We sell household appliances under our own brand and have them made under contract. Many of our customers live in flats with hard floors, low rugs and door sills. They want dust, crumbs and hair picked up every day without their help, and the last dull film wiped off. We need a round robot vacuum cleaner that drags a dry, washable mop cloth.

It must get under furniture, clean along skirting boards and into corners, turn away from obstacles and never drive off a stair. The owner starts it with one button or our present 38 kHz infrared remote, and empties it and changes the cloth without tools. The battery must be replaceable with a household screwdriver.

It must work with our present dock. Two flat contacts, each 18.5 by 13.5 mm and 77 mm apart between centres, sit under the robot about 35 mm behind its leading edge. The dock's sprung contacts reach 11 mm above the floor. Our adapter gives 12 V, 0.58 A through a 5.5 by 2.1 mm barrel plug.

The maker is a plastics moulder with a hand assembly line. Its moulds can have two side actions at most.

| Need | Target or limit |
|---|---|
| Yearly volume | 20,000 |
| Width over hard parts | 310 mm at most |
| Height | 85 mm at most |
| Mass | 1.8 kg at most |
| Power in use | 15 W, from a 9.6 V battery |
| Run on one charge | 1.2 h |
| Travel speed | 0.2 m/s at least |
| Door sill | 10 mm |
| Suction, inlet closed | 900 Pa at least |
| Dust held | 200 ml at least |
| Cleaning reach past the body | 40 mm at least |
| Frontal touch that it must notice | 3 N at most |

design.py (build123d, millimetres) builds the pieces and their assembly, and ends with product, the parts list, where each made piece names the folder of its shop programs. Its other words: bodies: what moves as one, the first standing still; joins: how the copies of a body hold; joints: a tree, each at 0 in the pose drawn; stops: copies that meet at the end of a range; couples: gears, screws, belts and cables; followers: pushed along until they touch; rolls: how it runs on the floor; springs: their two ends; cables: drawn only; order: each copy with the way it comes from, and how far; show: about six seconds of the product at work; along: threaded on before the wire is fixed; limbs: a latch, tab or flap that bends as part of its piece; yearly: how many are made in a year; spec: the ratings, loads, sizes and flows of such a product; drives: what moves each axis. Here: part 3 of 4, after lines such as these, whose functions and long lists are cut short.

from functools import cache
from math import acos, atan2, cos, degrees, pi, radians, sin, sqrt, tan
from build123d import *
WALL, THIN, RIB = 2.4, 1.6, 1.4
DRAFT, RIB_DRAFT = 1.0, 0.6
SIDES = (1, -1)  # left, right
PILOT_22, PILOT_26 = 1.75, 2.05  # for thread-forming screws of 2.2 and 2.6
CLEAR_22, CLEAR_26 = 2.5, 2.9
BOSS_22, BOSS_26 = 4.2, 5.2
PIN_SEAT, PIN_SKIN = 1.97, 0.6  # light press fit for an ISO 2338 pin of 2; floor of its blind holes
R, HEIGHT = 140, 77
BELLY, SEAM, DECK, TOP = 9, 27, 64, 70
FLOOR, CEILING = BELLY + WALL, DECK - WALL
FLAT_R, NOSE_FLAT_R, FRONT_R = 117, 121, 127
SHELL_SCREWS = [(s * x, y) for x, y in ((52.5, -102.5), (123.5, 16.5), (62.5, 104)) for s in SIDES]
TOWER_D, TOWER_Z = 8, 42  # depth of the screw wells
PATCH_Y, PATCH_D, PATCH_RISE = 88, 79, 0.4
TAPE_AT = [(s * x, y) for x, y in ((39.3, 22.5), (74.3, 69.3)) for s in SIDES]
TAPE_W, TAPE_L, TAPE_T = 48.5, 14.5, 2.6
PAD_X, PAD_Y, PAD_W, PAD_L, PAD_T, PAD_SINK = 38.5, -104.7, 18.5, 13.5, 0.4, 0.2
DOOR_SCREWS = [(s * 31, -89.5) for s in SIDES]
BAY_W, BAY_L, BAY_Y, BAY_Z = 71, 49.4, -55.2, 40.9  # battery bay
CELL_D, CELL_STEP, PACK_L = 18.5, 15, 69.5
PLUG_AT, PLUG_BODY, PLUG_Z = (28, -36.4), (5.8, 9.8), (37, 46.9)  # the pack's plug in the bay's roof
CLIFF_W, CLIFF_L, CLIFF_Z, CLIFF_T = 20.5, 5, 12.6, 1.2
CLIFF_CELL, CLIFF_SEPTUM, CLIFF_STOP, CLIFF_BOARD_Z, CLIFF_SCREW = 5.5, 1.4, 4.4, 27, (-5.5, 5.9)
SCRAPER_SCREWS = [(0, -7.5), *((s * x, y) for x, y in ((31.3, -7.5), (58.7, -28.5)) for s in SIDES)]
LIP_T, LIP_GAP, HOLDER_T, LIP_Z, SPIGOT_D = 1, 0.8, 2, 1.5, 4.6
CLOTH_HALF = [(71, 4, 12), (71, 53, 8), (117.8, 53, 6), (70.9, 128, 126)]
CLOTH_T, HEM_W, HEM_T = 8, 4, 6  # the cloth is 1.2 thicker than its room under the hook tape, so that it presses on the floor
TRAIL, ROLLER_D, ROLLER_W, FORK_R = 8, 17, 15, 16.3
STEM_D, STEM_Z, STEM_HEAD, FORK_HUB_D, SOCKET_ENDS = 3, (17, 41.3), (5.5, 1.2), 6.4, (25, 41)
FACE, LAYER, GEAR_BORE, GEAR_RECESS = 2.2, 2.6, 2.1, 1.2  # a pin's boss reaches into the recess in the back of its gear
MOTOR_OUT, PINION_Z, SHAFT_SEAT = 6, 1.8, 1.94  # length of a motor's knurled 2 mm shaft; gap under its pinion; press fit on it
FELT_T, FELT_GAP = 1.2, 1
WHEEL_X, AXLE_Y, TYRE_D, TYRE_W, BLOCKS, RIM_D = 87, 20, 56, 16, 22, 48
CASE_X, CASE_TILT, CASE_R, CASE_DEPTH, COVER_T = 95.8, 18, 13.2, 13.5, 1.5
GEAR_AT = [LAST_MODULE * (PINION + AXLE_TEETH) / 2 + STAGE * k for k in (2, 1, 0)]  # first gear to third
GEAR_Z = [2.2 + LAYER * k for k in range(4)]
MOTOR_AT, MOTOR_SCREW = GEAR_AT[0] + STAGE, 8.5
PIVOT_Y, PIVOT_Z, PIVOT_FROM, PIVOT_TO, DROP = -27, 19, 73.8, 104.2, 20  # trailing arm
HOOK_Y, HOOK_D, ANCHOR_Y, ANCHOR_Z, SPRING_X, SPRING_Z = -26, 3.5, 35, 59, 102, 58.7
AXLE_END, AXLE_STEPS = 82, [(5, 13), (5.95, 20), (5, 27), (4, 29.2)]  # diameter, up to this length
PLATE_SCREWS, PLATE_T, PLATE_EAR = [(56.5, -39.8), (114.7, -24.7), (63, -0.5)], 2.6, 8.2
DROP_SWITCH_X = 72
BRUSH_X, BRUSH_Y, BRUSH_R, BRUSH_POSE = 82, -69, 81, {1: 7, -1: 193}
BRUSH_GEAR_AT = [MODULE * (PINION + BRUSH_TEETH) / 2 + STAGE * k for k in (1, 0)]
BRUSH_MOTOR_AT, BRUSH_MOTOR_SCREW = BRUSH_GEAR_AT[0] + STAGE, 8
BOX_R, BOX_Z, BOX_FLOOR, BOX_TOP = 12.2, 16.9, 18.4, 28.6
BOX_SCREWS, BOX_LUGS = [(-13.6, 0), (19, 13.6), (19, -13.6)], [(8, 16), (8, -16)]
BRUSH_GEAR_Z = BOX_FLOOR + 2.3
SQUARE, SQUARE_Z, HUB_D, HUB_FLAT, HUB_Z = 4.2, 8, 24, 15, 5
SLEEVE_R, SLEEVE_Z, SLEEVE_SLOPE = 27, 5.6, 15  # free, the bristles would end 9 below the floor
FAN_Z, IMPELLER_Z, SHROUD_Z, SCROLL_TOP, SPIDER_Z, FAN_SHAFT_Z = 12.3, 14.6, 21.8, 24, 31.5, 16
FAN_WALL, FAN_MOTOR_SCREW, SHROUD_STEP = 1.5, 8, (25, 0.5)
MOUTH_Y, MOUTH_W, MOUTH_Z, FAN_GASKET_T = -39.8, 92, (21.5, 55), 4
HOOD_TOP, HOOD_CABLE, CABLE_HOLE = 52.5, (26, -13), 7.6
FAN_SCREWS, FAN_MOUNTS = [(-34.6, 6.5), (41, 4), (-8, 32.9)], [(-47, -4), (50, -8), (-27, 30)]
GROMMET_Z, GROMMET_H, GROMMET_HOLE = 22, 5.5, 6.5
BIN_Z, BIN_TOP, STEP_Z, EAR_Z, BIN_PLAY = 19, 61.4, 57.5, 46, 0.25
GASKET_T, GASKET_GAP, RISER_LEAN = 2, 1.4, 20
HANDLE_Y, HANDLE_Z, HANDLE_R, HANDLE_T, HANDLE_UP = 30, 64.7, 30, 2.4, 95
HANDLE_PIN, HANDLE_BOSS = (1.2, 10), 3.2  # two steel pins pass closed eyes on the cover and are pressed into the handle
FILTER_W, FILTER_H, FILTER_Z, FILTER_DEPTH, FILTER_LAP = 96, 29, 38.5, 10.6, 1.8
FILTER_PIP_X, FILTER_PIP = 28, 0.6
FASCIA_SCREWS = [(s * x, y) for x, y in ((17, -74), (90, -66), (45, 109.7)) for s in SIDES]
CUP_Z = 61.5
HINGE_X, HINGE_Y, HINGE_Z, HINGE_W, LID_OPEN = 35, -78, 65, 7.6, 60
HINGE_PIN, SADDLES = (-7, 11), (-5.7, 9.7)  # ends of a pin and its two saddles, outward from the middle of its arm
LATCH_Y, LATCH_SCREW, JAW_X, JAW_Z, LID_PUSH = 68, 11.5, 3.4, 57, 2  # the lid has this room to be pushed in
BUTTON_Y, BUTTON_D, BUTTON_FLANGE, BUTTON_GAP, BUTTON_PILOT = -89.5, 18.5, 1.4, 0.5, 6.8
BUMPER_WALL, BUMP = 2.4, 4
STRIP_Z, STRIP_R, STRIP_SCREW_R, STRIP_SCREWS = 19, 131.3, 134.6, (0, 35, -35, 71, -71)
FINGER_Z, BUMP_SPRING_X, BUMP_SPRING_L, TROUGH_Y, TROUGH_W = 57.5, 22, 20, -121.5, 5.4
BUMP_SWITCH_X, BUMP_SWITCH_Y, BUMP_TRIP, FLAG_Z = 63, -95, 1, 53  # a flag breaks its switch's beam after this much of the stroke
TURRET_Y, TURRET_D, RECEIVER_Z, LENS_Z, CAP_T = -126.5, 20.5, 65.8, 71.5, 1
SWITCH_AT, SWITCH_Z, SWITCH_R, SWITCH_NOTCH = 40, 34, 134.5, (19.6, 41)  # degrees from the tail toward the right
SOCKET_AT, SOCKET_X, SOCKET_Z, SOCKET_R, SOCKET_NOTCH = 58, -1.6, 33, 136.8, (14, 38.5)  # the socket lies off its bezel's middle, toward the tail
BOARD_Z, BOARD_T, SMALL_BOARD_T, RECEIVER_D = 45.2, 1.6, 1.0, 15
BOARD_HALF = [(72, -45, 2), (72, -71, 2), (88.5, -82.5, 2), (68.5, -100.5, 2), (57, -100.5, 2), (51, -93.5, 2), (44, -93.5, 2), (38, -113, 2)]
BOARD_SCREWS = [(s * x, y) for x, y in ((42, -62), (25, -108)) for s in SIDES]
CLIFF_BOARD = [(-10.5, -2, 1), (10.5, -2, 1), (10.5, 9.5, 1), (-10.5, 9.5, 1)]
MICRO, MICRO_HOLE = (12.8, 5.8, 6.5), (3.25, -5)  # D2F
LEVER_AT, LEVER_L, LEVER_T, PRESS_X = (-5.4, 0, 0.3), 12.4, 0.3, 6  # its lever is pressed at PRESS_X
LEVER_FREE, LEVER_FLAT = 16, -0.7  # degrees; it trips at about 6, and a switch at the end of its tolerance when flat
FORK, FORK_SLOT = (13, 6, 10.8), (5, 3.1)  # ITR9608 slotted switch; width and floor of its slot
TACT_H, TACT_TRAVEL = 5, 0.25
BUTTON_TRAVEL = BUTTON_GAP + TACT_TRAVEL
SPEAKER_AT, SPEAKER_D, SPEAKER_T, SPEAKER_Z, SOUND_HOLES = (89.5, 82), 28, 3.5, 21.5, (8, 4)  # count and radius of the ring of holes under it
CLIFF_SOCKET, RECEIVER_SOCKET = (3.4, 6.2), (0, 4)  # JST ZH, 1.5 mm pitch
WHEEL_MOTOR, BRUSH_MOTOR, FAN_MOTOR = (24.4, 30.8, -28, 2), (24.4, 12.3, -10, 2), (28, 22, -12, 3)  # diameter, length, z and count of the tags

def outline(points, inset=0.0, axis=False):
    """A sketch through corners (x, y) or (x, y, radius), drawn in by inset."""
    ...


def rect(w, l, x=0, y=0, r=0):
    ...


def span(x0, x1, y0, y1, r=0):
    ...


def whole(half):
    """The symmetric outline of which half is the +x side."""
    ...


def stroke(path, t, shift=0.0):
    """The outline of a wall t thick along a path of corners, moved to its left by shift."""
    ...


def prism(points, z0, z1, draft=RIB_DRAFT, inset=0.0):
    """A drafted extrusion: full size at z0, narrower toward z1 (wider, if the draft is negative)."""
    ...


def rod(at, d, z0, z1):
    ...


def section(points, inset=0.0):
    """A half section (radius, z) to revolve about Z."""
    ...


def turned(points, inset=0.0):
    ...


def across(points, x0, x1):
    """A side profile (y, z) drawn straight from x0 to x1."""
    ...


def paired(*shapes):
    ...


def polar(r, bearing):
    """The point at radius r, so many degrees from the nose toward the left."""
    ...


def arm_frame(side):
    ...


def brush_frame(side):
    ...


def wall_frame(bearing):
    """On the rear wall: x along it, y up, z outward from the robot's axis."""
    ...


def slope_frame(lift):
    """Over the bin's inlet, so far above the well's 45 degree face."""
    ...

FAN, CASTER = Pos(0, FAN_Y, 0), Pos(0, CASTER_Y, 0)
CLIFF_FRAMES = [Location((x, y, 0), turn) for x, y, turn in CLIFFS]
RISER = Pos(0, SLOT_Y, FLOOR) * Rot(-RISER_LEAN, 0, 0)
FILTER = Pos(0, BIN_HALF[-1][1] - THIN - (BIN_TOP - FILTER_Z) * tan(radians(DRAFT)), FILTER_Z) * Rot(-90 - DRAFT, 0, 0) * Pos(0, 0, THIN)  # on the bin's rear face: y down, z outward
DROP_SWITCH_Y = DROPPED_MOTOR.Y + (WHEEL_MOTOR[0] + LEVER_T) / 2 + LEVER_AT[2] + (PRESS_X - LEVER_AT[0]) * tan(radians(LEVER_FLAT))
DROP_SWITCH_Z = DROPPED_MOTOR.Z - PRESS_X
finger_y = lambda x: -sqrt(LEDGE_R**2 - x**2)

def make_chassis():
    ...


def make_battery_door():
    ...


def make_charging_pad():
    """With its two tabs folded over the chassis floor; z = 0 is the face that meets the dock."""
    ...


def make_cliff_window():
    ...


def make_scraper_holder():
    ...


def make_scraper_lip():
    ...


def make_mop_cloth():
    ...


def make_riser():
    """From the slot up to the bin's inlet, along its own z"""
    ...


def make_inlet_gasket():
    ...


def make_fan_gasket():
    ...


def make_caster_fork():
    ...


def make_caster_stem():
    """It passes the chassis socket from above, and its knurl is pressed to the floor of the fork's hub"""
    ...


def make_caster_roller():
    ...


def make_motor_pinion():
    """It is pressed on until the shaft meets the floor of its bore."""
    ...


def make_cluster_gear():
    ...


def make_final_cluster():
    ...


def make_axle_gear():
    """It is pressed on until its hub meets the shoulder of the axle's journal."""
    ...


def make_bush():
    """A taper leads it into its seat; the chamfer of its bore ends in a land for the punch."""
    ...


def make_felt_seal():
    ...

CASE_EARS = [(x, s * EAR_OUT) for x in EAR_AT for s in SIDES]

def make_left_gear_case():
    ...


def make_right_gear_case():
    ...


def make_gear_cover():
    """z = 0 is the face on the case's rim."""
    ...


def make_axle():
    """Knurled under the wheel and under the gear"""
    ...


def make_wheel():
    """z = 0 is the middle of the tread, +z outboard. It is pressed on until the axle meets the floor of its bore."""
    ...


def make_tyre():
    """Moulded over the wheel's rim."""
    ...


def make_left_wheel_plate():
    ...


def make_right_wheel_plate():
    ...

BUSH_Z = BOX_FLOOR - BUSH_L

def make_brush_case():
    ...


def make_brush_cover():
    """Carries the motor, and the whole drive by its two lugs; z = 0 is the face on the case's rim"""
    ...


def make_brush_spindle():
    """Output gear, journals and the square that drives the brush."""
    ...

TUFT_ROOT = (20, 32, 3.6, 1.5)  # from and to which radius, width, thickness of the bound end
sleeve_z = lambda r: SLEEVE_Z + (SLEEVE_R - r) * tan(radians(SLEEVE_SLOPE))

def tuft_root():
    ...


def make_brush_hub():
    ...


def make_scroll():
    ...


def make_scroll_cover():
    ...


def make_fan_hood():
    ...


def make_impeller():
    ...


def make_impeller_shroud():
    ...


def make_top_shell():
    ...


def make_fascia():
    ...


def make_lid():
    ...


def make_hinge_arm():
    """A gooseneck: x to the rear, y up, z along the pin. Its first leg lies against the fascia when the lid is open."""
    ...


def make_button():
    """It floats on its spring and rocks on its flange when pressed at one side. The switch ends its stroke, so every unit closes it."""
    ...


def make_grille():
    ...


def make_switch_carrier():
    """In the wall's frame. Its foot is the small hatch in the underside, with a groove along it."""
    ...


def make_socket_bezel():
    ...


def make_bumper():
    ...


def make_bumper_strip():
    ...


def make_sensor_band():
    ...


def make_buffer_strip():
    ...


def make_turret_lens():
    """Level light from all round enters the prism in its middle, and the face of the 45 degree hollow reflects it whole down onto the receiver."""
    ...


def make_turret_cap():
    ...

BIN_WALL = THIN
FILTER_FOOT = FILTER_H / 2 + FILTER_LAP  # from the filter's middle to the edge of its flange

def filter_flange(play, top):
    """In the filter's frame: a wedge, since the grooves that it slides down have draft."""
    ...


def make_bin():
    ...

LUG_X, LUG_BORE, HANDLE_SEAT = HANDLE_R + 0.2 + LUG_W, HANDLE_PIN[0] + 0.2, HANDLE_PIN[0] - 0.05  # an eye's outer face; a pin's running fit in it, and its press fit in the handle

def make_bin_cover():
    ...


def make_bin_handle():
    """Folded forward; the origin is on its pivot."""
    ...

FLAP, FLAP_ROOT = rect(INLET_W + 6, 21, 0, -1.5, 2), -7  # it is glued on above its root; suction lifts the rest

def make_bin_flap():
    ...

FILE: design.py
def make_filter_frame():
    """z = 0 is the bin's rear face. It slides down inside the wall until two pips click under the upper edge of the window; about 7 N pull it out."""
    edge, floor = 1 - FILTER_H / 2, -BIN_WALL - 1.2
    pip = [(edge, -BIN_WALL), (edge + FILTER_PIP, FILTER_PIP - BIN_WALL), (edge + FILTER_PIP + 0.1, FILTER_PIP - BIN_WALL), (edge + 1.5, -BIN_WALL)]
    with BuildPart() as frame:
        add([filter_flange(0, FILTER_FOOT), prism(rect(FILTER_W, FILTER_H, r=1.5), floor, -FILTER_DEPTH)])
        add([prism(rect(FILTER_W - 3, FILTER_H - 3), floor, -FILTER_DEPTH - 1, -RIB_DRAFT), prism(rect(FILTER_W - 5, FILTER_H - 5, r=0.5), floor - 1, 0, 0)], mode=Mode.SUBTRACT)
        add(prism(rect(6.5, 8, FILTER_W / 2 - 4.9, 0, 1), floor, -BIN_WALL, 0))  # finger tab
        add(paired(across(pip, FILTER_PIP_X - 2, FILTER_PIP_X + 2)))
    return frame.part


# ======== Circuit boards, bare

def make_main_board():
    with BuildPart() as board:
        extrude(outline(whole(BOARD_HALF)), BOARD_T, dir=(0, 0, 1))
        with Locations(*BOARD_SCREWS):
            Hole(CLEAR_22 / 2)
    return board.part


def make_cliff_board():
    with BuildPart() as board:
        extrude(outline(CLIFF_BOARD), SMALL_BOARD_T)
        with Locations(CLIFF_SCREW):
            Hole(CLEAR_22 / 2)
    return board.part


def make_receiver_board():
    with BuildPart() as board:
        Cylinder(RECEIVER_D / 2, SMALL_BOARD_T, align=(Align.CENTER, Align.CENTER, Align.MIN))
    return board.part


# ======== Springs, drawn at their fitted length

SPRING_WIRE = 0.45
SPRING_ENDS = HOOK_Y - (HOOK_D + SPRING_WIRE) / 2, ANCHOR_Y + (BOSS_22 + SPRING_WIRE) / 2  # its crossed hooks pass round the arm's post and the anchor's
WHEEL_SPRING = (5, SPRING_WIRE, SPRING_ENDS[1] - SPRING_ENDS[0])  # outside, wire, length
BUMPER_SPRING = (5, 0.4, BUMP_SPRING_L)
BUTTON_SPRING = (8, 0.4, TOP - WALL + 0.5 - DECK)


def coil(outer, wire, length):
    with BuildPart() as spring:
        Cylinder(outer / 2, length, align=(Align.CENTER, Align.CENTER, Align.MIN))
        Hole(outer / 2 - wire)
    return spring.part


def make_wheel_spring():
    return coil(*WHEEL_SPRING)


def make_bumper_spring():
    return coil(*BUMPER_SPRING)


def make_button_spring():
    return coil(*BUTTON_SPRING)


# ======== Bought parts

def screw(d, length, head, high, point):
    """A cross-recessed screw; a countersunk one (high = 0) has the top of its head at z = 0."""
    cap = [(head / 2, 0), (head / 2, 0.55 * high), (0.32 * head, high), (0, high)] if high else [(head / 2, -0.1), (head / 2, 0), (0, 0)]
    with BuildPart() as part:
        revolve(section([(0, -length), (0.1 * d if point else 0.38 * d, -length), (d / 2, (0.8 if point else 0.12) * d - length), (d / 2, 0 if high else -0.45 * d - 0.1), *cap]), Axis.Z)
        add([prism(rect(*size), high + 0.1, high - 0.4 * d, 8) for size in ((0.55 * head, 0.25 * d), (0.25 * d, 0.55 * head))], mode=Mode.SUBTRACT)
    return part.part


def tapping(d, length):
    return screw(d, length, round(1.9 * d, 1), 0.83 * d, True)


def countersunk(d, length):
    return screw(d, length, 1.9 * d, 0, True)


def dowel(d, length):
    with BuildPart() as pin:
        Cylinder(d / 2, length, align=(Align.CENTER, Align.CENTER, Align.MIN))
        chamfer(pin.edges().filter_by(GeomType.CIRCLE), d / 10)
    return pin.part


def make_washer():
    return coil(6, 1.65, 0.5)


def motor_tags(d, length, z, count):
    return [(3 - 6 * k / (count - 1), d / 2 + 1.6, z) for k in range(count)]


def motor(size, pilot, screw_at, thread):
    """The can, behind its front face at z = 0."""
    d, length = size[:2]
    with BuildPart() as can:
        revolve(section([(1.02, 1.4), (pilot / 2, 1.4), (pilot / 2, 0), (d / 2, 0, 1), (d / 2, -length, 0.6), (3.2, -length), (3.2, -length - 1.2), (1.02, -length - 1.2)]), Axis.Z)
        add([prism(span(x - 0.9, x + 0.9, d / 2 - 2, y), z - 0.25, z + 0.25, 0) for x, y, z in motor_tags(*size)])
        add([rod((0, s * screw_at), thread, -4, 1) for s in SIDES], mode=Mode.SUBTRACT)
    return can.part


def motor_shaft(size, out):
    with BuildPart() as shaft:
        revolve(section([(0, -size[1] - 1), (1, -size[1] - 1), (1, out - 0.2), (0.8, out), (0, out)]), Axis.Z)
    return shaft.part


def make_battery():
    """Three nested 18650 cells in a sleeve, with the protection board at one end."""
    rise = sqrt(CELL_D**2 - CELL_STEP**2)
    cells = [(-CELL_STEP, CELL_D / 2, 0.01), (CELL_STEP, CELL_D / 2, 0.01), (0, CELL_D / 2 + rise, 0.01)]
    with BuildPart() as pack:
        add(Plane.YZ.location * prism(cells, -PACK_L / 2, PACK_L / 2, 0, 0.01 - CELL_D / 2))
    return pack.part


def make_battery_socket():
    """Snaps into the bay's roof, where z = 0, from below."""
    half = PLUG_BODY[0] / 2
    with BuildPart() as socket:
        add([prism(rect(*PLUG_BODY), 0, PLUG_Z[1] - BAY_Z, 0), prism(rect(PLUG_BODY[0] + 2.4, PLUG_BODY[1] + 1), 0, -1, 0)])
        add(paired(Plane.XZ.location * prism([(half - 0.3, THIN + 0.05), (half + 0.5, THIN + 0.05), (half, 5.5), (half - 0.3, 5.5)], -2, 2, 0)))
        add(prism(rect(3.96, 7.96), -2, 4.5, 0), mode=Mode.SUBTRACT)
    return socket.part


def make_battery_plug():
    with BuildPart() as plug:
        add([prism(rect(4, 8), -1, 4.4, 0), prism(rect(5, 9), -1, PLUG_Z[0] - BAY_Z, 0)])
    return plug.part


MICRO_TAGS = [(x, 0, -MICRO[2] - 3) for x in (-5, 5)]  # common and normally closed


def make_microswitch():
    with BuildPart() as body:
        extrude(outline(rect(*MICRO[:2])), -MICRO[2])
        add([prism(rect(0.9, 0.5, x), -MICRO[2], -MICRO[2] - 3, 0) for x in (-5, 0, 5)])
        add([prism(rect(1.8, 0.9, LEVER_AT[0], s * 2.35), 0, 0.75, 0) for s in SIDES])
        holes = [Pos(s * MICRO_HOLE[0], 0, MICRO_HOLE[1]) * Rot(90, 0, 0) * rod((0, 0), 2.1, -4, 4) for s in SIDES]
        add(holes + [Pos(*LEVER_AT) * Rot(90, 0, 0) * rod((0, 0), 0.54, -2.5, 2.5)], mode=Mode.SUBTRACT)
    return body.part


def make_microswitch_lever():
    with BuildPart() as lever:
        extrude(outline(span(0, LEVER_L, -1.85, 1.85)), LEVER_T / 2, both=True)
        Cylinder(0.25, 4.9, rotation=(90, 0, 0))
    return lever.part


def make_slotted_switch():
    with BuildPart() as body:
        extrude(outline(rect(*FORK[:2])), FORK[2])
        add(prism(rect(FORK_SLOT[0], FORK[1] + 2), FORK_SLOT[1], FORK[2] + 1, 0), mode=Mode.SUBTRACT)
    return body.part


def make_tact_switch():
    with BuildPart() as body:
        extrude(outline(rect(6, 6)), 3.5)
        add(rod((0, 0), 3.5, 1.5, 4), mode=Mode.SUBTRACT)
    return body.part


def make_tact_plunger():
    with BuildPart() as plunger:
        add(rod((0, 0), 3.4, 1.5 + TACT_TRAVEL, TACT_H))
    return plunger.part


ROCKER_TAGS = [(x, 0, -15) for x in (-3, 3)]


def make_power_switch():
    with BuildPart() as body:
        extrude(outline(rect(15, 10.5, r=0.8)), 1.4)
        extrude(outline(rect(13.5, 8.5)), -11)
        add([prism(rect(0.6, 3.6, x), -11, z, 0) for x, _, z in ROCKER_TAGS])
        add(paired(Plane.XZ.location * prism([(6.5, -1.55), (7.25, -1.55), (6.75, -9), (6.5, -9)], -2, 2, 0)))  # its snap-in springs
        add(prism(rect(11.6, 7.1), -4, 2, 0), mode=Mode.SUBTRACT)
    return body.part


def make_rocker():
    with BuildPart() as rocker:
        add(Plane.XZ.location * prism([(-5, -1.6), (5, -1.6), (5.2, 1.7), (0, 2.2), (-5.2, 3.7)], -3.5, 3.5, 0))
    return rocker.part


def make_rocker_boot():
    with BuildPart() as boot:
        extrude(outline(rect(16.2, 11.3, r=1.1)), 4.8)
        add(prism(rect(15, 10.5, r=0.8), 0, 4.3, 0), mode=Mode.SUBTRACT)
    return boot.part


JACK_TAGS = [(x, -3, -17) for x in (-2.5, 2.5)]


def make_dc_socket():
    with BuildPart() as body:
        extrude(outline(rect(9, 11, 0, -1)), -14)
        add([prism(rect(0.4, 2.4, x, y), -14, z, 0) for x, y, z in JACK_TAGS])
        add(turned(span(1, 3.15, -9.5, 1)), mode=Mode.SUBTRACT)  # for a 5.5 x 2.1 barrel plug
    return body.part


SPEAKER_TAGS = [(x, -SPEAKER_D / 2 + 3.5, -1.1) for x in (-3, 3)]


def make_speaker():
    r = SPEAKER_D / 2
    with BuildPart() as speaker:
        revolve(section([(0, -2.5), (7, -2.5), (7, 0), (r, 0), (r, SPEAKER_T), (r - 2.5, SPEAKER_T), (5, 1.5), (0, 2.6)]), Axis.Z)
        add([prism(rect(2, 1.6, x, y), 0, z, 0) for x, y, z in SPEAKER_TAGS])
    return speaker.part


def rubber_grommet(bore, hole, high):
    flange, rim = (high - FAN_WALL) / 2, hole / 2 + 1.45
    with BuildPart() as grommet:
        revolve(section([(bore / 2, 0), (rim, 0, 0.7), (rim, flange), (hole / 2, flange), (hole / 2, flange + FAN_WALL), (rim, flange + FAN_WALL), (rim, high, 0.7), (bore / 2, high)]), Axis.Z)
    return grommet.part


STRIKER_TIP = 61


def make_latch():
    with BuildPart() as body:
        add([prism(rect(30, 6.6, r=1), 56, CEILING, 0), prism(rect(15.6, 6.6), 53.2, 57, 0)])
        add([prism(rect(14, 4.6), JAW_Z - 1.6, 63, 0), *(rod((s * LATCH_SCREW, 0), PILOT_22, 55, 63) for s in SIDES)], mode=Mode.SUBTRACT)
        add(prism(rect(3.4, 4.6), 55, STRIKER_TIP, 0))
    return body.part


def make_latch_jaw():
    with BuildPart() as jaw:
        add(Plane.XZ.location * prism([(-0.9, -1), (1.1, -1), (1.1, 6), (0, 7.5), (-1.2, 7.5), (-2.1, 6.5), (-2.1, 5.92), (-0.9, 5.92)], -2.28, 2.28, 0))
    return jaw.part


def make_striker():
    with BuildPart() as striker:
        revolve(section([(0, STRIKER_TIP), (0.8, STRIKER_TIP), (2.1, 62.4), (2.1, 62.9), (1, 62.9), (1, 64.8), (1.5, 65.2), (1.5, 68.5), (0, 68.5)]), Axis.Z)
    return striker.part


def make_tuft():
    start, width, thick, slope = TUFT_ROOT[1] - 1, TUFT_ROOT[2], 0.55, radians(SLEEVE_SLOPE)
    fall = sleeve_z(start) - thick + 0.2
    knee, radius = start + fall / tan(slope), 0.98 * fall / tan(slope) / tan(slope / 2)
    with BuildPart() as tuft:
        add(tuft_root())
        for strands, spread, side in ((7, 11, -1), (6, 8.5, 1)):
            comb = [(start, -width / 2 + 0.1)]
            for k in range(strands):
                y = spread * (k / (strands - 1) - 0.5)
                comb += [(BRUSH_R - k % 2, y - 0.55), (BRUSH_R - k % 2, y + 0.55), (start + 14, (width + 0.25 * spread) * ((k + 1) / strands - 0.5))]
            bend = stroke([(start - 1, sleeve_z(start - 1)), (knee, sleeve_z(knee), radius), (BRUSH_R + 1, sleeve_z(knee))], thick, side * thick / 2)
            add(prism(comb[:-1] + [(start, width / 2 - 0.1)], -1, SLEEVE_Z, 0) & Plane.XZ.location * prism(bend, -spread, spread, 0))
    return tuft.part


def make_pleat_pack():
    folds, w, h = 56, FILTER_W - 3.1, FILTER_H - 3.1
    line = [(w * (k / folds - 0.5), -BIN_WALL - 1.8 - 6.2 * (k % 2)) for k in range(folds + 1)]
    with BuildPart() as pack:
        add(Plane.XZ.location * prism([(x, z + 0.6) for x, z in line] + [(x, z - 0.9) for x, z in line[::-1]], -h / 2, h / 2, 0))
        add(prism(rect(w, 1.6, 0, 2), -BIN_WALL - 1.25, -BIN_WALL - 4, 0))  # a bead of glue spaces the pleats
    return pack.part


def make_mesh():
    with BuildPart() as mesh:
        extrude(outline(rect(FILTER_W - 0.4, FILTER_H - 0.4, r=1.5)), -0.3)
    return mesh.part


def make_mop_binding():
    with BuildPart() as binding:
        extrude(outline(whole(CLOTH_HALF)), HEM_T / 2, both=True)
        extrude(outline(whole(CLOTH_HALF), HEM_W), HEM_T, both=True, mode=Mode.SUBTRACT)
        fillet([edge for face in binding.faces().filter_by(Plane.XY) for edge in face.outer_wire().edges()], 2)
    return binding.part


def make_hook_tape():
    with BuildPart() as tape:
        extrude(outline(rect(TAPE_W, TAPE_L, r=1)), -TAPE_T)
    return tape.part


# ======== Where things stand

UP = Rot(180, 0, 0)  # a screw driven from below
ALONG_X, ALONG_Y = Rot(0, 90, 0), Rot(-90, 0, 0)
NAME = {1: "left", -1: "right"}
ARMS, BOXES = [arm_frame(s) for s in SIDES], [brush_frame(s) for s in SIDES]
WHEEL_MOTORS = [arm * Pos(MOTOR_AT, 0) * Rot(0, 0, 90 + 90 * s) for arm, s in zip(ARMS, SIDES)]
BRUSH_MOTORS = [box * Pos(BRUSH_MOTOR_AT, 0, BOX_TOP + COVER_T) * UP * Rot(0, 0, 90 - 90 * s) for box, s in zip(BOXES, SIDES)]
FAN_MOTOR_AT = FAN * Pos(0, 0, SPIDER_Z + FAN_WALL) * UP * Rot(0, 0, -90)
BRUSHES = [Location((s * BRUSH_X, BRUSH_Y, 0), BRUSH_POSE[s]) for s in SIDES]
DROP_SWITCHES = [Plane((s * DROP_SWITCH_X, DROP_SWITCH_Y, DROP_SWITCH_Z), (0, 0, 1), (0, -1, 0)).location for s in SIDES]
POWER_SWITCH = wall_frame(SWITCH_AT) * Pos(0, SWITCH_Z, SWITCH_R)
DC_SOCKET = wall_frame(SOCKET_AT) * Pos(SOCKET_X, SOCKET_Z, SOCKET_R)
SPEAKER = Pos(*SPEAKER_AT, SPEAKER_Z + SPEAKER_T) * Rot(0, 180, 0)
RECEIVER = Pos(0, TURRET_Y, RECEIVER_Z)
HOLDER_Z = BELLY - LIP_GAP - HOLDER_T
BOARD_TOP = BOARD_Z + BOARD_T
CLIFF_PINS = [(CLIFF_SOCKET[0] + 1.5 * k, CLIFF_SOCKET[1], CLIFF_BOARD_Z + SMALL_BOARD_T) for k in (-1, 0, 1)]
RECEIVER_PINS, PLUG_PINS = [(1.5 * k, RECEIVER_SOCKET[1]) for k in (-1, 0, 1)], [PLUG_AT[1] + 2.5 * k for k in (-1, 0, 1)]
FLAP_AT = slope_frame(GASKET_GAP + BIN_WALL)

if __name__ == "__main__":
    pan22, pan22_long, pan26, flat22, flat26 = tapping(2.2, 6.5), tapping(2.2, 8), tapping(2.6, 9.5), countersunk(2.2, 8), countersunk(2.6, 8)
    m25, m2, washer, wide_washer = screw(2.5, 5, 5, 2.1, False), screw(2, 4, 4, 1.6, False), make_washer(), coil(8, 2.65, 0.8)
    pinion, gear, final, axle_gear, bush, felt = make_motor_pinion(), make_cluster_gear(), make_final_cluster(), make_axle_gear(), make_bush(), make_felt_seal()
    gear_cover, axle, wheel, tyre, wheel_spring = make_gear_cover(), make_axle(), make_wheel(), make_tyre(), make_wheel_spring()
    brush_case, brush_cover, spindle, hub, tuft = make_brush_case(), make_brush_cover(), make_brush_spindle(), make_brush_hub(), make_tuft()
    wheel_motor, brush_motor = motor(WHEEL_MOTOR, 6.2, MOTOR_SCREW, 2.5), motor(BRUSH_MOTOR, 6.2, BRUSH_MOTOR_SCREW, 2)
    wheel_shaft, brush_shaft = motor_shaft(WHEEL_MOTOR, MOTOR_OUT), motor_shaft(BRUSH_MOTOR, MOTOR_OUT)

    hinge_pin, long_pin, short_pin, pivot_pin = dowel(2, HINGE_PIN[1] - HINGE_PIN[0]), dowel(2, 14), dowel(2, 12), dowel(3, 45)
    micro, lever, slotted, jaw, grommet, tape = make_microswitch(), make_microswitch_lever(), make_slotted_switch(), make_latch_jaw(), rubber_grommet(4.2, GROMMET_HOLE, GROMMET_H), make_hook_tape()
    pad, window, cliff_board, gasket, hinge_arm, bumper_spring = make_charging_pad(), make_cliff_window(), make_cliff_board(), make_inlet_gasket(), make_hinge_arm(), make_bumper_spring()
    assembly = Compound(children=[
        Location() * make_chassis(),  # Chassis-1
        Location() * make_top_shell(),  # Top shell-1
        *[Pos(x, y, TOWER_Z) * UP * pan26 for x, y in SHELL_SCREWS],  # Shell screw
        Location() * make_fascia(),  # Fascia-1
        *[Pos(x, y, CUP_Z - THIN) * UP * pan22_long for x, y in FASCIA_SCREWS],  # Fascia screw
        Location() * make_lid(),  # Lid-1
        *[Pos(s * HINGE_X, HINGE_Y, HINGE_Z) * Plane.YZ.location * hinge_arm for s in SIDES],  # Hinge arm
        *[Pos(s * (HINGE_X + HINGE_PIN[0]), HINGE_Y, HINGE_Z) * Rot(0, s * 90, 0) * hinge_pin for s in SIDES],  # Hinge pin
        Pos(0, LATCH_Y, 0) * make_striker(),  # Striker-1
        Pos(0, LATCH_Y, 0) * make_latch(),  # Latch-1
        *[Location((s * JAW_X, LATCH_Y, JAW_Z), 90 - 90 * s) * jaw for s in SIDES],  # Latch jaw
        *[Pos(s * LATCH_SCREW, LATCH_Y, DECK) * pan22_long for s in SIDES],  # Latch screw
        Pos(0, BUTTON_Y, 0) * make_button(),  # Button-1
        Pos(0, BUTTON_Y, DECK) * make_button_spring(),  # Button spring-1
        Location() * make_grille(),  # Grille-1
        wall_frame(SWITCH_AT) * make_switch_carrier(),  # Switch carrier-1
        POWER_SWITCH * make_power_switch(),  # Power switch-1
        POWER_SWITCH * make_rocker(),  # Rocker-1
        POWER_SWITCH * make_rocker_boot(),  # Rocker boot-1
        wall_frame(SOCKET_AT) * make_socket_bezel(),  # Socket bezel-1
        DC_SOCKET * make_dc_socket(),  # DC socket-1
        Location() * make_bumper(),  # Bumper-1
        Location() * make_bumper_strip(),  # Bumper strip-1
        *[Pos(*polar(STRIP_SCREW_R, a), SEAM - 3) * UP * pan22_long for a in STRIP_SCREWS],  # Strip screw
        Location() * make_sensor_band(),  # Sensor band-1
        Location() * make_buffer_strip(),  # Buffer strip-1
        Pos(0, TURRET_Y, 0) * make_turret_lens(),  # Turret lens-1
        Pos(0, TURRET_Y, HEIGHT - CAP_T) * make_turret_cap(),  # Turret cap-1
        RECEIVER * make_receiver_board(),  # Receiver board-1
        *[Pos(s * BUMP_SPRING_X, finger_y(BUMP_SPRING_X), FINGER_Z) * ALONG_Y * bumper_spring for s in SIDES],  # Bumper spring
        *[Pos(s * BUMP_SWITCH_X, BUMP_SWITCH_Y, BOARD_TOP) * slotted for s in SIDES],  # Bumper switch
        Location() * make_left_wheel_plate(),  # Left wheel plate-1
        Location() * make_right_wheel_plate(),  # Right wheel plate-1
        *[Pos(s * x, y, BELLY) * UP * flat26 for s in SIDES for x, y in PLATE_SCREWS],  # Plate screw
        *[Pos(s * WHEEL_X - 22.5, PIVOT_Y, PIVOT_Z) * ALONG_X * pivot_pin for s in SIDES],  # Pivot pin
        ARMS[0] * make_left_gear_case(),  # Left gear case-1
        ARMS[1] * make_right_gear_case(),  # Right gear case-1
        *[arm * Pos(0, 0, CASE_DEPTH) * gear_cover for arm in ARMS],  # Gear cover
        *[arm * Pos(x, y, CASE_DEPTH + COVER_T) * flat22 for arm in ARMS for x, y in CASE_EARS],  # Gear cover screw
        *[place * wheel_motor for place in WHEEL_MOTORS],  # Wheel motor
        *[place * wheel_shaft for place in WHEEL_MOTORS],  # Wheel motor shaft
        *[place * Pos(0, s * MOTOR_SCREW, THIN) * m25 for place in WHEEL_MOTORS for s in SIDES],  # Wheel motor screw
        *[place * Pos(0, 0, PINION_Z) * pinion for place in WHEEL_MOTORS + BRUSH_MOTORS],  # Motor pinion
        *[arm * Pos(x, 0, PIN_SKIN) * long_pin for arm in ARMS for x in GEAR_AT],  # Wheel gear pin
        *[arm * Pos(x, 0, z) * gear for arm in ARMS for x, z in zip(GEAR_AT[:2], GEAR_Z)],  # Cluster gear
        *[arm * Pos(GEAR_AT[2], 0, GEAR_Z[2]) * final for arm in ARMS],  # Final cluster
        *[arm * Pos(0, 0, GEAR_Z[3]) * axle_gear for arm in ARMS],  # Axle gear
        *[arm * Pos(0, 0, AXLE_END - CASE_X) * axle for arm in ARMS],  # Axle
        *[place * bush for place in ARMS + [box * Pos(0, 0, BUSH_Z) for box in BOXES]],  # Bush
        *[place * Pos(0, 0, -FELT_T) * felt for place in ARMS + [box * Pos(0, 0, BUSH_Z) for box in BOXES]],  # Felt seal
        *[arm * Pos(0, 0, WHEEL_X - CASE_X) * wheel for arm in ARMS],  # Wheel
        *[arm * Pos(0, 0, WHEEL_X - CASE_X) * tyre for arm in ARMS],  # Tyre
        *[Pos(s * SPRING_X, SPRING_ENDS[0], SPRING_Z) * ALONG_Y * Rot(0, 0, 90) * wheel_spring for s in SIDES],  # Wheel spring
        *[Pos(s * SPRING_X, ANCHOR_Y, ANCHOR_Z) * washer for s in SIDES],  # Anchor washer
        *[Pos(s * SPRING_X, ANCHOR_Y, ANCHOR_Z + 0.5) * pan22 for s in SIDES],  # Anchor screw
        *[place * micro for place in DROP_SWITCHES],  # Drop switch
        *[place * Pos(*LEVER_AT) * Rot(0, -LEVER_FREE, 0) * lever for place in DROP_SWITCHES],  # Drop lever
        *[box * brush_case for box in BOXES],  # Brush case
        *[box * Pos(0, 0, BOX_TOP) * brush_cover for box in BOXES],  # Brush cover
        *[box * Pos(x, y, BOX_TOP + COVER_T) * pan22_long for box in BOXES for x, y in BOX_SCREWS],  # Brush case screw
        *[box * Pos(x, y, BOX_TOP + COVER_T) * pan22_long for box in BOXES for x, y in BOX_LUGS],  # Brush drive screw
        *[place * brush_motor for place in BRUSH_MOTORS],  # Brush motor
        *[place * brush_shaft for place in BRUSH_MOTORS],  # Brush motor shaft
        *[place * Pos(0, s * BRUSH_MOTOR_SCREW, COVER_T) * m2 for place in BRUSH_MOTORS for s in SIDES],  # Brush motor screw
        *[box * Pos(x, 0, BOX_Z + PIN_SKIN) * short_pin for box in BOXES for x in BRUSH_GEAR_AT],  # Brush gear pin
        *[box * Pos(x, 0, BRUSH_GEAR_Z + FACE + k * LAYER) * UP * gear for box in BOXES for x, k in zip(BRUSH_GEAR_AT, (2, 1))],  # Cluster gear
        *[place * spindle for place in BRUSHES],  # Brush spindle
        *[place * hub for place in BRUSHES],  # Brush hub
        *[place * Rot(0, 0, a) * tuft for place in BRUSHES for a in (0, 120, 240)],  # Tuft
        *[place * Pos(0, 0, SQUARE_Z - 1.1) * UP * pan22_long for place in BRUSHES],  # Brush screw
        FAN * make_scroll(),  # Scroll-1
        FAN * make_scroll_cover(),  # Scroll cover-1
        FAN * make_fan_hood(),  # Fan hood-1
        *[FAN * Pos(x, y, SCROLL_TOP + 2 * FAN_WALL) * pan22_long for x, y in FAN_SCREWS],  # Fan case screw
        FAN_MOTOR_AT * motor(FAN_MOTOR, 8, FAN_MOTOR_SCREW, 2.5),  # Fan motor-1
        FAN_MOTOR_AT * motor_shaft(FAN_MOTOR, SPIDER_Z + FAN_WALL - FAN_SHAFT_Z),  # Fan motor shaft-1
        *[FAN_MOTOR_AT * Pos(0, s * FAN_MOTOR_SCREW, FAN_WALL) * m25 for s in SIDES],  # Fan motor screw
        FAN * make_impeller(),  # Impeller-1
        FAN * Pos(0, 0, SHROUD_Z) * make_impeller_shroud(),  # Impeller shroud-1
        *[FAN * Pos(x, y, GROMMET_Z) * grommet for x, y in FAN_MOUNTS],  # Grommet
        *[FAN * Pos(x, y, GROMMET_Z + GROMMET_H) * wide_washer for x, y in FAN_MOUNTS],  # Fan washer
        *[FAN * Pos(x, y, GROMMET_Z + GROMMET_H + 0.8) * pan22_long for x, y in FAN_MOUNTS],  # Fan mount screw
        FAN * Pos(*HOOD_CABLE, HOOD_TOP - FAN_WALL - 1) * rubber_grommet(4.4, CABLE_HOLE, FAN_WALL + 2),  # Cable grommet-1
        FAN * Pos(0, MOUTH_Y + 0.13, sum(MOUTH_Z) / 2) * Rot(90 - RIB_DRAFT, 0, 0) * make_fan_gasket(),  # Fan gasket-1
        RISER * make_riser(),  # Riser-1
        *[slope_frame(lift) * gasket for lift in (0, -WALL - GASKET_GAP)],  # Inlet gasket
        Location() * make_bin(),  # Bin-1
        Location() * make_bin_cover(),  # Bin cover-1
        Pos(0, HANDLE_Y, HANDLE_Z) * make_bin_handle(),  # Bin handle-1
        *[Pos(s * LUG_X, HANDLE_Y, HANDLE_Z) * Rot(0, -s * 90, 0) * dowel(*HANDLE_PIN) for s in SIDES],  # Handle pin
        FLAP_AT * make_bin_flap(),  # Bin flap-1
        FILTER * make_filter_frame(),  # Filter frame-1
        FILTER * make_pleat_pack(),  # Pleat pack-1
        FILTER * Pos(0, 0, -FILTER_DEPTH) * make_mesh(),  # Mesh-1
        CASTER * make_caster_fork(),  # Caster fork-1
        CASTER * Pos(0, TRAIL, ROLLER_D / 2) * ALONG_X * make_caster_roller(),  # Caster roller-1
        CASTER * Pos(-11, TRAIL, ROLLER_D / 2) * ALONG_X * dowel(3, 22),  # Caster axle-1
        CASTER * make_caster_stem(),  # Caster stem-1
        Pos(0, BAY_Y, FLOOR) * make_battery(),  # Battery-1
        Pos(*PLUG_AT, BAY_Z) * make_battery_socket(),  # Battery socket-1
        Pos(*PLUG_AT, BAY_Z) * make_battery_plug(),  # Battery plug-1
        Location() * make_battery_door(),  # Battery door-1
        *[Pos(x, y, BELLY) * UP * flat26 for x, y in DOOR_SCREWS],  # Door screw
        *[Pos(s * PAD_X, PAD_Y, BELLY + PAD_SINK - PAD_T) * pad for s in SIDES],  # Charging pad
        *[frame * Pos(0, 0, CLIFF_Z) * window for frame in CLIFF_FRAMES],  # Cliff window
        *[frame * Pos(0, 0, CLIFF_BOARD_Z) * cliff_board for frame in CLIFF_FRAMES],  # Cliff board
        *[frame * Pos(*CLIFF_SCREW, CLIFF_BOARD_Z + SMALL_BOARD_T) * pan22 for frame in CLIFF_FRAMES],  # Cliff screw
        Pos(0, 0, BOARD_Z) * make_main_board(),  # Main board-1
        *[Pos(x, y, BOARD_TOP) * pan22_long for x, y in BOARD_SCREWS],  # Board screw
        Pos(0, BUTTON_Y, BOARD_TOP) * make_tact_switch(),  # Start switch-1
        Pos(0, BUTTON_Y, BOARD_TOP) * make_tact_plunger(),  # Start plunger-1
        SPEAKER * make_speaker(),  # Speaker-1
        Location() * make_scraper_lip(),  # Scraper lip-1
        Pos(0, 0, HOLDER_Z) * make_scraper_holder(),  # Scraper holder-1
        *[Pos(x, y, HOLDER_Z) * UP * flat26 for x, y in SCRAPER_SCREWS[:3]],  # Scraper screw
        *[Pos(x, y, HOLDER_Z) * UP * countersunk(2.6, 12) for x, y in SCRAPER_SCREWS[3:]],  # Scraper end screw
        *[Pos(x, y, BELLY + PATCH_RISE) * tape for x, y in TAPE_AT],  # Hook tape
        Location() * make_mop_cloth(),  # Mop cloth-1
        Pos(0, 0, CLOTH_T / 2) * make_mop_binding(),  # Mop binding-1
    ])


# ======== The product

GLOSS, MATT, GREY = "#262829 plastic", "#222324 plastic", "#707274 plastic"
X, Y, Z = [1, 0, 0], [0, 1, 0], [0, 0, 1]
BELOW, AHEAD = [0, 0, -1], [0, -1, 0]


def made(name, material, finish, **more):
    return {name: {"folder": name.lower().replace(" ", "_"), "material": material, "finish": finish, **more}}


def bought(names, what, **more):
    return {name: {"bought": what, **more} for name in names}


def copies(name, first, count=1):
    return [f"{name}-{k}" for k in range(first, first + count)]


def spot(place, at=(0, 0, 0)):
    return [round(v, 3) for v in (place * Pos(*at)).position]


def way(place, along=(0, 0, 1)):
    return [round(b - a, 3) for a, b in zip(place.position, (place * Pos(*along)).position)]


def hinge(name, on, at, axis, **more):
    return {"name": name, "type": "hinge", "on": on, "moves": name, "at": at, "axis": axis, **more}


def slide(name, on, at, axis, travel, **more):
    return {"name": name, "type": "slide", "on": on, "moves": name, "at": at, "axis": axis, "range": travel, **more}


def put(names, direction=None, travel=60, **more):
    return {"put": [names] if isinstance(names, str) else names, **({"from": direction, "travel": travel} if direction else {}), **more}


def tapped(at, d, pitch):
    return [{"male": False, "d": d, "pitch": pitch, "from": [0, s * at, 0], "to": [0, s * at, -4]} for s in SIDES]


def forming(d, length=8):
    return dict(material="steel", finish="zinc steel", threads=[{"male": True, "d": d, "pitch": -round(0.45 * d, 2), "from": [0, 0, -0.5 * d], "to": [0, 0, -length]}])


WHEEL_MOTOR_NAME = "brushed DC motor 370 size, knurled 2 mm shaft, 9.6 V 2 W, 4200 rpm, stall 12 mNm"
BRUSH_MOTOR_NAME = "brushed DC motor 300 size, knurled 2 mm shaft, 9.6 V 0.6 W, 3200 rpm, stall 4 mNm"
FAN_MOTOR_NAME = "brushless DC motor 28 x 22 with built-in driver and PWM speed input, knurled 2 mm shaft, 9.6 V 8 W, 14000 rpm"
MICRO_NAME, TACT_NAME = "microswitch D2F-FL, hinge lever, 0.25 N, 1 A 30 V", "tact switch 6 x 6 x 5, 2.5 N, 0.25 travel, surface mount, 50 mA"
ROCKER_NAME, LATCH_NAME = "rocker switch KCD11 with clear boot, 3 A", "push-push latch with two sprung jaws"

pieces = {
    **made("Chassis", "ABS", MATT), **made("Top shell", "ABS", MATT), **made("Fascia", "ABS", GLOSS), **made("Lid", "ABS", GLOSS), **made("Hinge arm", "ABS", GLOSS),
    **made("Button", "PC", "#eef1f5 plastic"), **made("Grille", "ABS", MATT), **made("Switch carrier", "ABS", MATT), **made("Socket bezel", "ABS", MATT),
    **made("Bumper", "ABS", GLOSS), **made("Bumper strip", "ABS", MATT), **made("Sensor band", "PC", "#121314 plastic"), **made("Buffer strip", "TPE", "#8f9093 plastic"),
    **made("Turret lens", "PC", "clear"), **made("Turret cap", "ABS", GLOSS), **made("Left wheel plate", "ABS", MATT), **made("Right wheel plate", "ABS", MATT),
    **made("Left gear case", "ABS", MATT), **made("Right gear case", "ABS", MATT), **made("Gear cover", "PA6", MATT), **made("Motor pinion", "PA6", "#e6dcc0 plastic"),
    **made("Cluster gear", "acetal (POM)", "white plastic"), **made("Final cluster", "PA6", "#e6dcc0 plastic"), **made("Axle gear", "acetal (POM)", "white plastic"),
    **made("Axle", "cold-heading steel C10C", "zinc steel"), **made("Bush", "sintered bronze", "bronze"), **made("Felt seal", "felt", "#d8d2c4 plastic"),
    **made("Wheel", "ABS", MATT), **made("Tyre", "TPE", GREY), **made("Brush case", "ABS", MATT), **made("Brush cover", "PA6", MATT),
    **made("Brush spindle", "acetal (POM)", "white plastic"), **made("Brush hub", "PP", MATT), **made("Scroll", "ABS", MATT), **made("Scroll cover", "ABS", MATT),
    **made("Fan hood", "ABS", MATT), **made("Impeller", "PA6", "#dfe2e4 plastic"), **made("Impeller shroud", "PA6", "#dfe2e4 plastic"),
    **made("Fan gasket", "foam", "#3a3a3a plastic"), **made("Inlet gasket", "foam", "#3a3a3a plastic"), **made("Riser", "ABS", MATT),
    **made("Bin", "PC", "#2e2422 plastic"), **made("Bin cover", "PC", "#2e2422 plastic"), **made("Bin handle", "PC", "#4a4644 plastic"), **made("Bin flap", "rubber NR", GREY),
    **made("Filter frame", "ABS", MATT), **made("Caster fork", "acetal (POM)", MATT), **made("Caster stem", "cold-heading steel C10C", "zinc steel"),
    **made("Caster roller", "PA6", "#3a3b3d plastic"), **made("Battery door", "ABS", MATT),
    **made("Charging pad", "brass C260", "nickel", set=True), **made("Cliff window", "PC", "clear"), **made("Scraper lip", "TPE", "#1a1a1b plastic"),
    **made("Scraper holder", "ABS", MATT), **made("Mop cloth", "felt", "#8fcdf2 plastic"),
    **made("Main board", "FR4", "green"), **made("Cliff board", "FR4", "black"), **made("Receiver board", "FR4", "black"),
    **made("Wheel spring", "spring steel", "steel"), **made("Bumper spring", "spring steel", "steel"), **made("Button spring", "spring steel", "steel"),
    **bought(["Shell screw"], "TAPPING 2.6x9.5"), **bought(["Anchor screw", "Cliff screw"], "TAPPING 2.2x6.5"),
    **bought(["Fascia screw", "Latch screw", "Strip screw", "Brush case screw", "Brush drive screw", "Brush screw", "Fan case screw", "Fan mount screw", "Board screw"], "TAPPING 2.2x8"),
    **bought(["Plate screw", "Door screw", "Scraper screw"], "countersunk thread-forming screw 2.6 x 8, cross recess", grams=0.3, **forming(2.6)),
    **bought(["Scraper end screw"], "countersunk thread-forming screw 2.6 x 12, cross recess", grams=0.4, **forming(2.6, 12)),
    **bought(["Gear cover screw"], "countersunk thread-forming screw 2.2 x 8, cross recess", grams=0.2, **forming(2.2)),
    **bought(["Wheel motor screw", "Fan motor screw"], "ISO7045 M2.5x5"), **bought(["Brush motor screw"], "ISO7045 M2x4"),  # their thread-locker is a dry nylon patch: a liquid one would crack the ABS
    **bought(["Hinge pin"], "ISO2338 2x18"), **bought(["Wheel gear pin"], "ISO2338 2x14"), **bought(["Brush gear pin"], "ISO2338 2x12"),
    **bought(["Pivot pin"], "ISO2338 3x45"), **bought(["Caster axle"], "ISO2338 3x22"),
    **bought(["Handle pin"], "knurled hinge pin 1.2 x 10, stainless", material="stainless steel 304", finish="steel", grams=0.09),
    **bought(["Anchor washer"], "ISO7089 M2.5"), **bought(["Fan washer"], "wide washer ISO 7093, 2.7 x 8 x 0.8", material="steel", finish="zinc steel", grams=0.3),
    **bought(["Wheel motor"], WHEEL_MOTOR_NAME, finish="zinc steel", grams=50, threads=tapped(MOTOR_SCREW, 2.5, 0.45)), **bought(["Wheel motor shaft"], WHEEL_MOTOR_NAME, finish="steel", grams=0.9),
    **bought(["Brush motor"], BRUSH_MOTOR_NAME, finish="zinc steel", grams=22, threads=tapped(BRUSH_MOTOR_SCREW, 2, 0.4)), **bought(["Brush motor shaft"], BRUSH_MOTOR_NAME, finish="steel", grams=0.5),
    **bought(["Fan motor"], FAN_MOTOR_NAME, finish="zinc steel", grams=51, threads=tapped(FAN_MOTOR_SCREW, 2.5, 0.45)), **bought(["Fan motor shaft"], FAN_MOTOR_NAME, finish="steel", grams=1),
    **bought(["Battery"], "LiFePO4 battery pack 9.6 V 2000 mAh, three 18650 cells with protection board and thermistor", finish="#2f6fc4 plastic", grams=155),
    **bought(["Battery socket"], "snap-in panel socket, 3 poles at 2.5 mm, 3 A", finish="white plastic", grams=0.5),
    **bought(["Battery plug"], "keyed plug on the pack's lead, 3 poles at 2.5 mm, 3 A", finish="white plastic", grams=0.4),
    **bought(["Drop switch"], MICRO_NAME, finish="black plastic", grams=0.6), **bought(["Drop lever"], MICRO_NAME, finish="steel", grams=0.1),
    **bought(["Bumper switch"], "slotted optical switch ITR9608-F, 5 mm slot, 3.3 V", finish="black plastic", grams=0.7),
    **bought(["Start switch"], TACT_NAME, finish="steel", grams=0.25), **bought(["Start plunger"], TACT_NAME, finish="black plastic", grams=0.05),
    **bought(["Power switch"], ROCKER_NAME, finish="black plastic", grams=1.8), **bought(["Rocker"], ROCKER_NAME, finish=GREY, grams=0.4), **bought(["Rocker boot"], ROCKER_NAME, finish="clear", grams=0.3),
    **bought(["DC socket"], "DC barrel socket DC-005, 5.5 x 2.1, 12 V 2 A", finish="black plastic", grams=1.4),
    **bought(["Latch"], LATCH_NAME, finish="black plastic", grams=1.8), **bought(["Latch jaw"], LATCH_NAME, finish="black plastic", grams=0.1),
    **bought(["Striker"], "arrow-head striker, sold with the latch", material="ABS", finish="black plastic", grams=0.1),
    **bought(["Speaker"], "speaker 28 mm, 8 ohm 0.5 W", finish="steel", grams=6),
    **bought(["Grommet"], "rubber grommet 4.2 x 6.5 x 9.4", material="rubber", finish="black rubber", grams=0.3),
    **bought(["Cable grommet"], "split rubber cable grommet 4.4 x 7.6 x 10.5", material="rubber", finish="black rubber", grams=0.3),
    **bought(["Tuft"], "tuft of nylon bristles, 61 long", material="PA6", finish="#15161a plastic", grams=0.3, flexible=True),
    **bought(["Pleat pack"], "pleated HEPA 11 filter medium, 93 x 26 x 8, porous", material="felt", finish="white plastic", grams=3),
    **bought(["Mesh"], "nylon filter mesh, porous", material="fabric", finish=GREY, grams=0.3),
    **bought(["Hook tape"], "self-adhesive hook tape", material="fabric", finish="black plastic", grams=0.6),
    **bought(["Mop binding"], "polyester webbing for binding, 20 wide, cut to length", material="fabric", finish="#8fcdf2 plastic", grams=2),
}

bodies = {
    "chassis": ["Chassis-1"],
    "bumper": ["Bumper-1", "Bumper strip-1", *copies("Strip screw", 1, 5), "Sensor band-1", "Buffer strip-1", "Turret lens-1", "Turret cap-1", "Receiver board-1"],
    "lid": ["Lid-1", *copies("Hinge arm", 1, 2), *copies("Hinge pin", 1, 2), "Striker-1"],
    "bin": ["Bin-1", "Bin cover-1", "Bin flap-1", "Filter frame-1", "Pleat pack-1", "Mesh-1"], "bin handle": ["Bin handle-1", *copies("Handle pin", 1, 2)],
    "button": ["Button-1"], "start plunger": ["Start plunger-1"], "rocker": ["Rocker-1"], "mop": ["Mop cloth-1", "Mop binding-1"],
    "fan": ["Fan motor shaft-1", "Impeller-1", "Impeller shroud-1"],
    "caster": ["Caster fork-1", "Caster axle-1", "Caster stem-1"], "caster roller": ["Caster roller-1"],
}
JAWS_OPEN = {"left jaw": 15, "right jaw": 15}  # the latch opens its jaws itself, when the lid pushes its slider in by 1.3
joints = [
    hinge("fan", "chassis", spot(FAN, (0, 0, SPIDER_Z)), Z),
    hinge("caster", "chassis", spot(CASTER, (0, 0, sum(SOCKET_ENDS) / 2)), Z),
    hinge("caster roller", "caster", spot(CASTER, (0, TRAIL, ROLLER_D / 2)), X),
    slide("bumper", "chassis", [0, -FRONT_R, SEAM], Y, [0, BUMP]),  # it also yaws a little in its play, which tells left from right
    hinge("lid", "chassis", [0, HINGE_Y, HINGE_Z], X, range=[0, LID_OPEN], after=JAWS_OPEN, holds_by=["left detent", "Hinge arm-1"]),
    slide("bin", "chassis", [0, 12, BIN_Z], Z, [0, 50], comes_out=True, after={**JAWS_OPEN, "lid": LID_OPEN}, holds_by="hand"),
    hinge("bin handle", "bin", [0, HANDLE_Y, HANDLE_Z], [-1, 0, 0], range=[0, HANDLE_UP], after={**JAWS_OPEN, "lid": LID_OPEN}),
    slide("button", "chassis", [0, BUTTON_Y, TOP], BELOW, [0, BUTTON_TRAVEL]),
    slide("start plunger", "chassis", [0, BUTTON_Y, BOARD_TOP + 3], BELOW, [0, TACT_TRAVEL]),
    hinge("rocker", "chassis", spot(POWER_SWITCH), way(POWER_SWITCH, (0, -1, 0)), range=[0, 20], holds_by=["Power switch-1", "Rocker-1"]),
    slide("mop", "chassis", [0, 60, 6], Y, [0, 140], loose=True),  # it clings to the hook tape and is peeled off
]
stops = [{"joint": "bumper", "at": 0, "between": ["Bumper strip-1", "Chassis-1"]}, {"joint": "bumper", "at": BUMP, "between": ["Bumper-1", "Top shell-1"]},
         {"joint": "lid", "at": LID_OPEN, "between": ["Hinge arm-1", "Fascia-1"]},
         {"joint": "lid", "at": 0, "between": ["Striker-1", "Latch-1"]}, {"joint": "button", "at": 0, "between": ["Button-1", "Fascia-1"]},
         {"joint": "button", "at": BUTTON_TRAVEL, "between": ["Button-1", "Start plunger-1"]},
         *({"joint": "bin handle", "at": at, "between": ["Bin handle-1", "Bin cover-1"]} for at in (0, HANDLE_UP))]
joins = [
    ["Sensor band-1", "Bumper-1", "glue"], ["Buffer strip-1", "Bumper-1", "glue"], ["Turret lens-1", "Bumper-1", "glue"], ["Turret cap-1", "Turret lens-1", "glue"],
    ["Receiver board-1", "Bumper-1", "glue"], ["Striker-1", "Lid-1", "glue"], ["Impeller-1", "Fan motor shaft-1", "press"], ["Impeller shroud-1", "Impeller-1", "weld"],  # ultrasonic
    ["Fan gasket-1", "Fan hood-1", "glue"], ["Inlet gasket-1", "Top shell-1", "glue"], ["Inlet gasket-2", "Riser-1", "glue"], ["Bin cover-1", "Bin-1", "snap"],
    ["Bin flap-1", "Bin-1", "glue"], ["Pleat pack-1", "Filter frame-1", "glue"], ["Mesh-1", "Filter frame-1", "glue"],
    ["Filter frame-1", "Bin-1", "snap"], ["Mop binding-1", "Mop cloth-1", "sew"], ["Caster stem-1", "Caster fork-1", "press"],
    ["Caster axle-1", "Caster fork-1", "snap"], ["Power switch-1", "Switch carrier-1", "snap"], ["DC socket-1", "Socket bezel-1", "press"], ["Speaker-1", "Chassis-1", "glue"],
    ["Start switch-1", "Main board-1", "solder"], ["Battery socket-1", "Chassis-1", "snap"],
    ["Battery plug-1", "Battery socket-1", "press"],  # held by its contacts and its friction lock
    *([c, "Chassis-1", "glue"] for c in copies("Cliff window", 1, 4)), *([c, "Chassis-1", "glue"] for c in copies("Hook tape", 1, 4)),
]
couples, drives, modules = [], [], []
limbs = [{"name": "flap", "of": "Bin flap-1", "box": [[-40, FLAP_ROOT, -1], [40, 12, 2]], "at": spot(FLAP_AT, (0, FLAP_ROOT, 0.25)), "axis": X, "range": [0, 60]}]
followers = [{"joint": "start plunger", "between": ["Start plunger-1", "Button-1"], "toward": -1}]
springs = [{"copy": "Button spring-1", "from": ["chassis", [0, BUTTON_Y, DECK]], "to": ["button", [0, BUTTON_Y, DECK + BUTTON_SPRING[2]]]}]
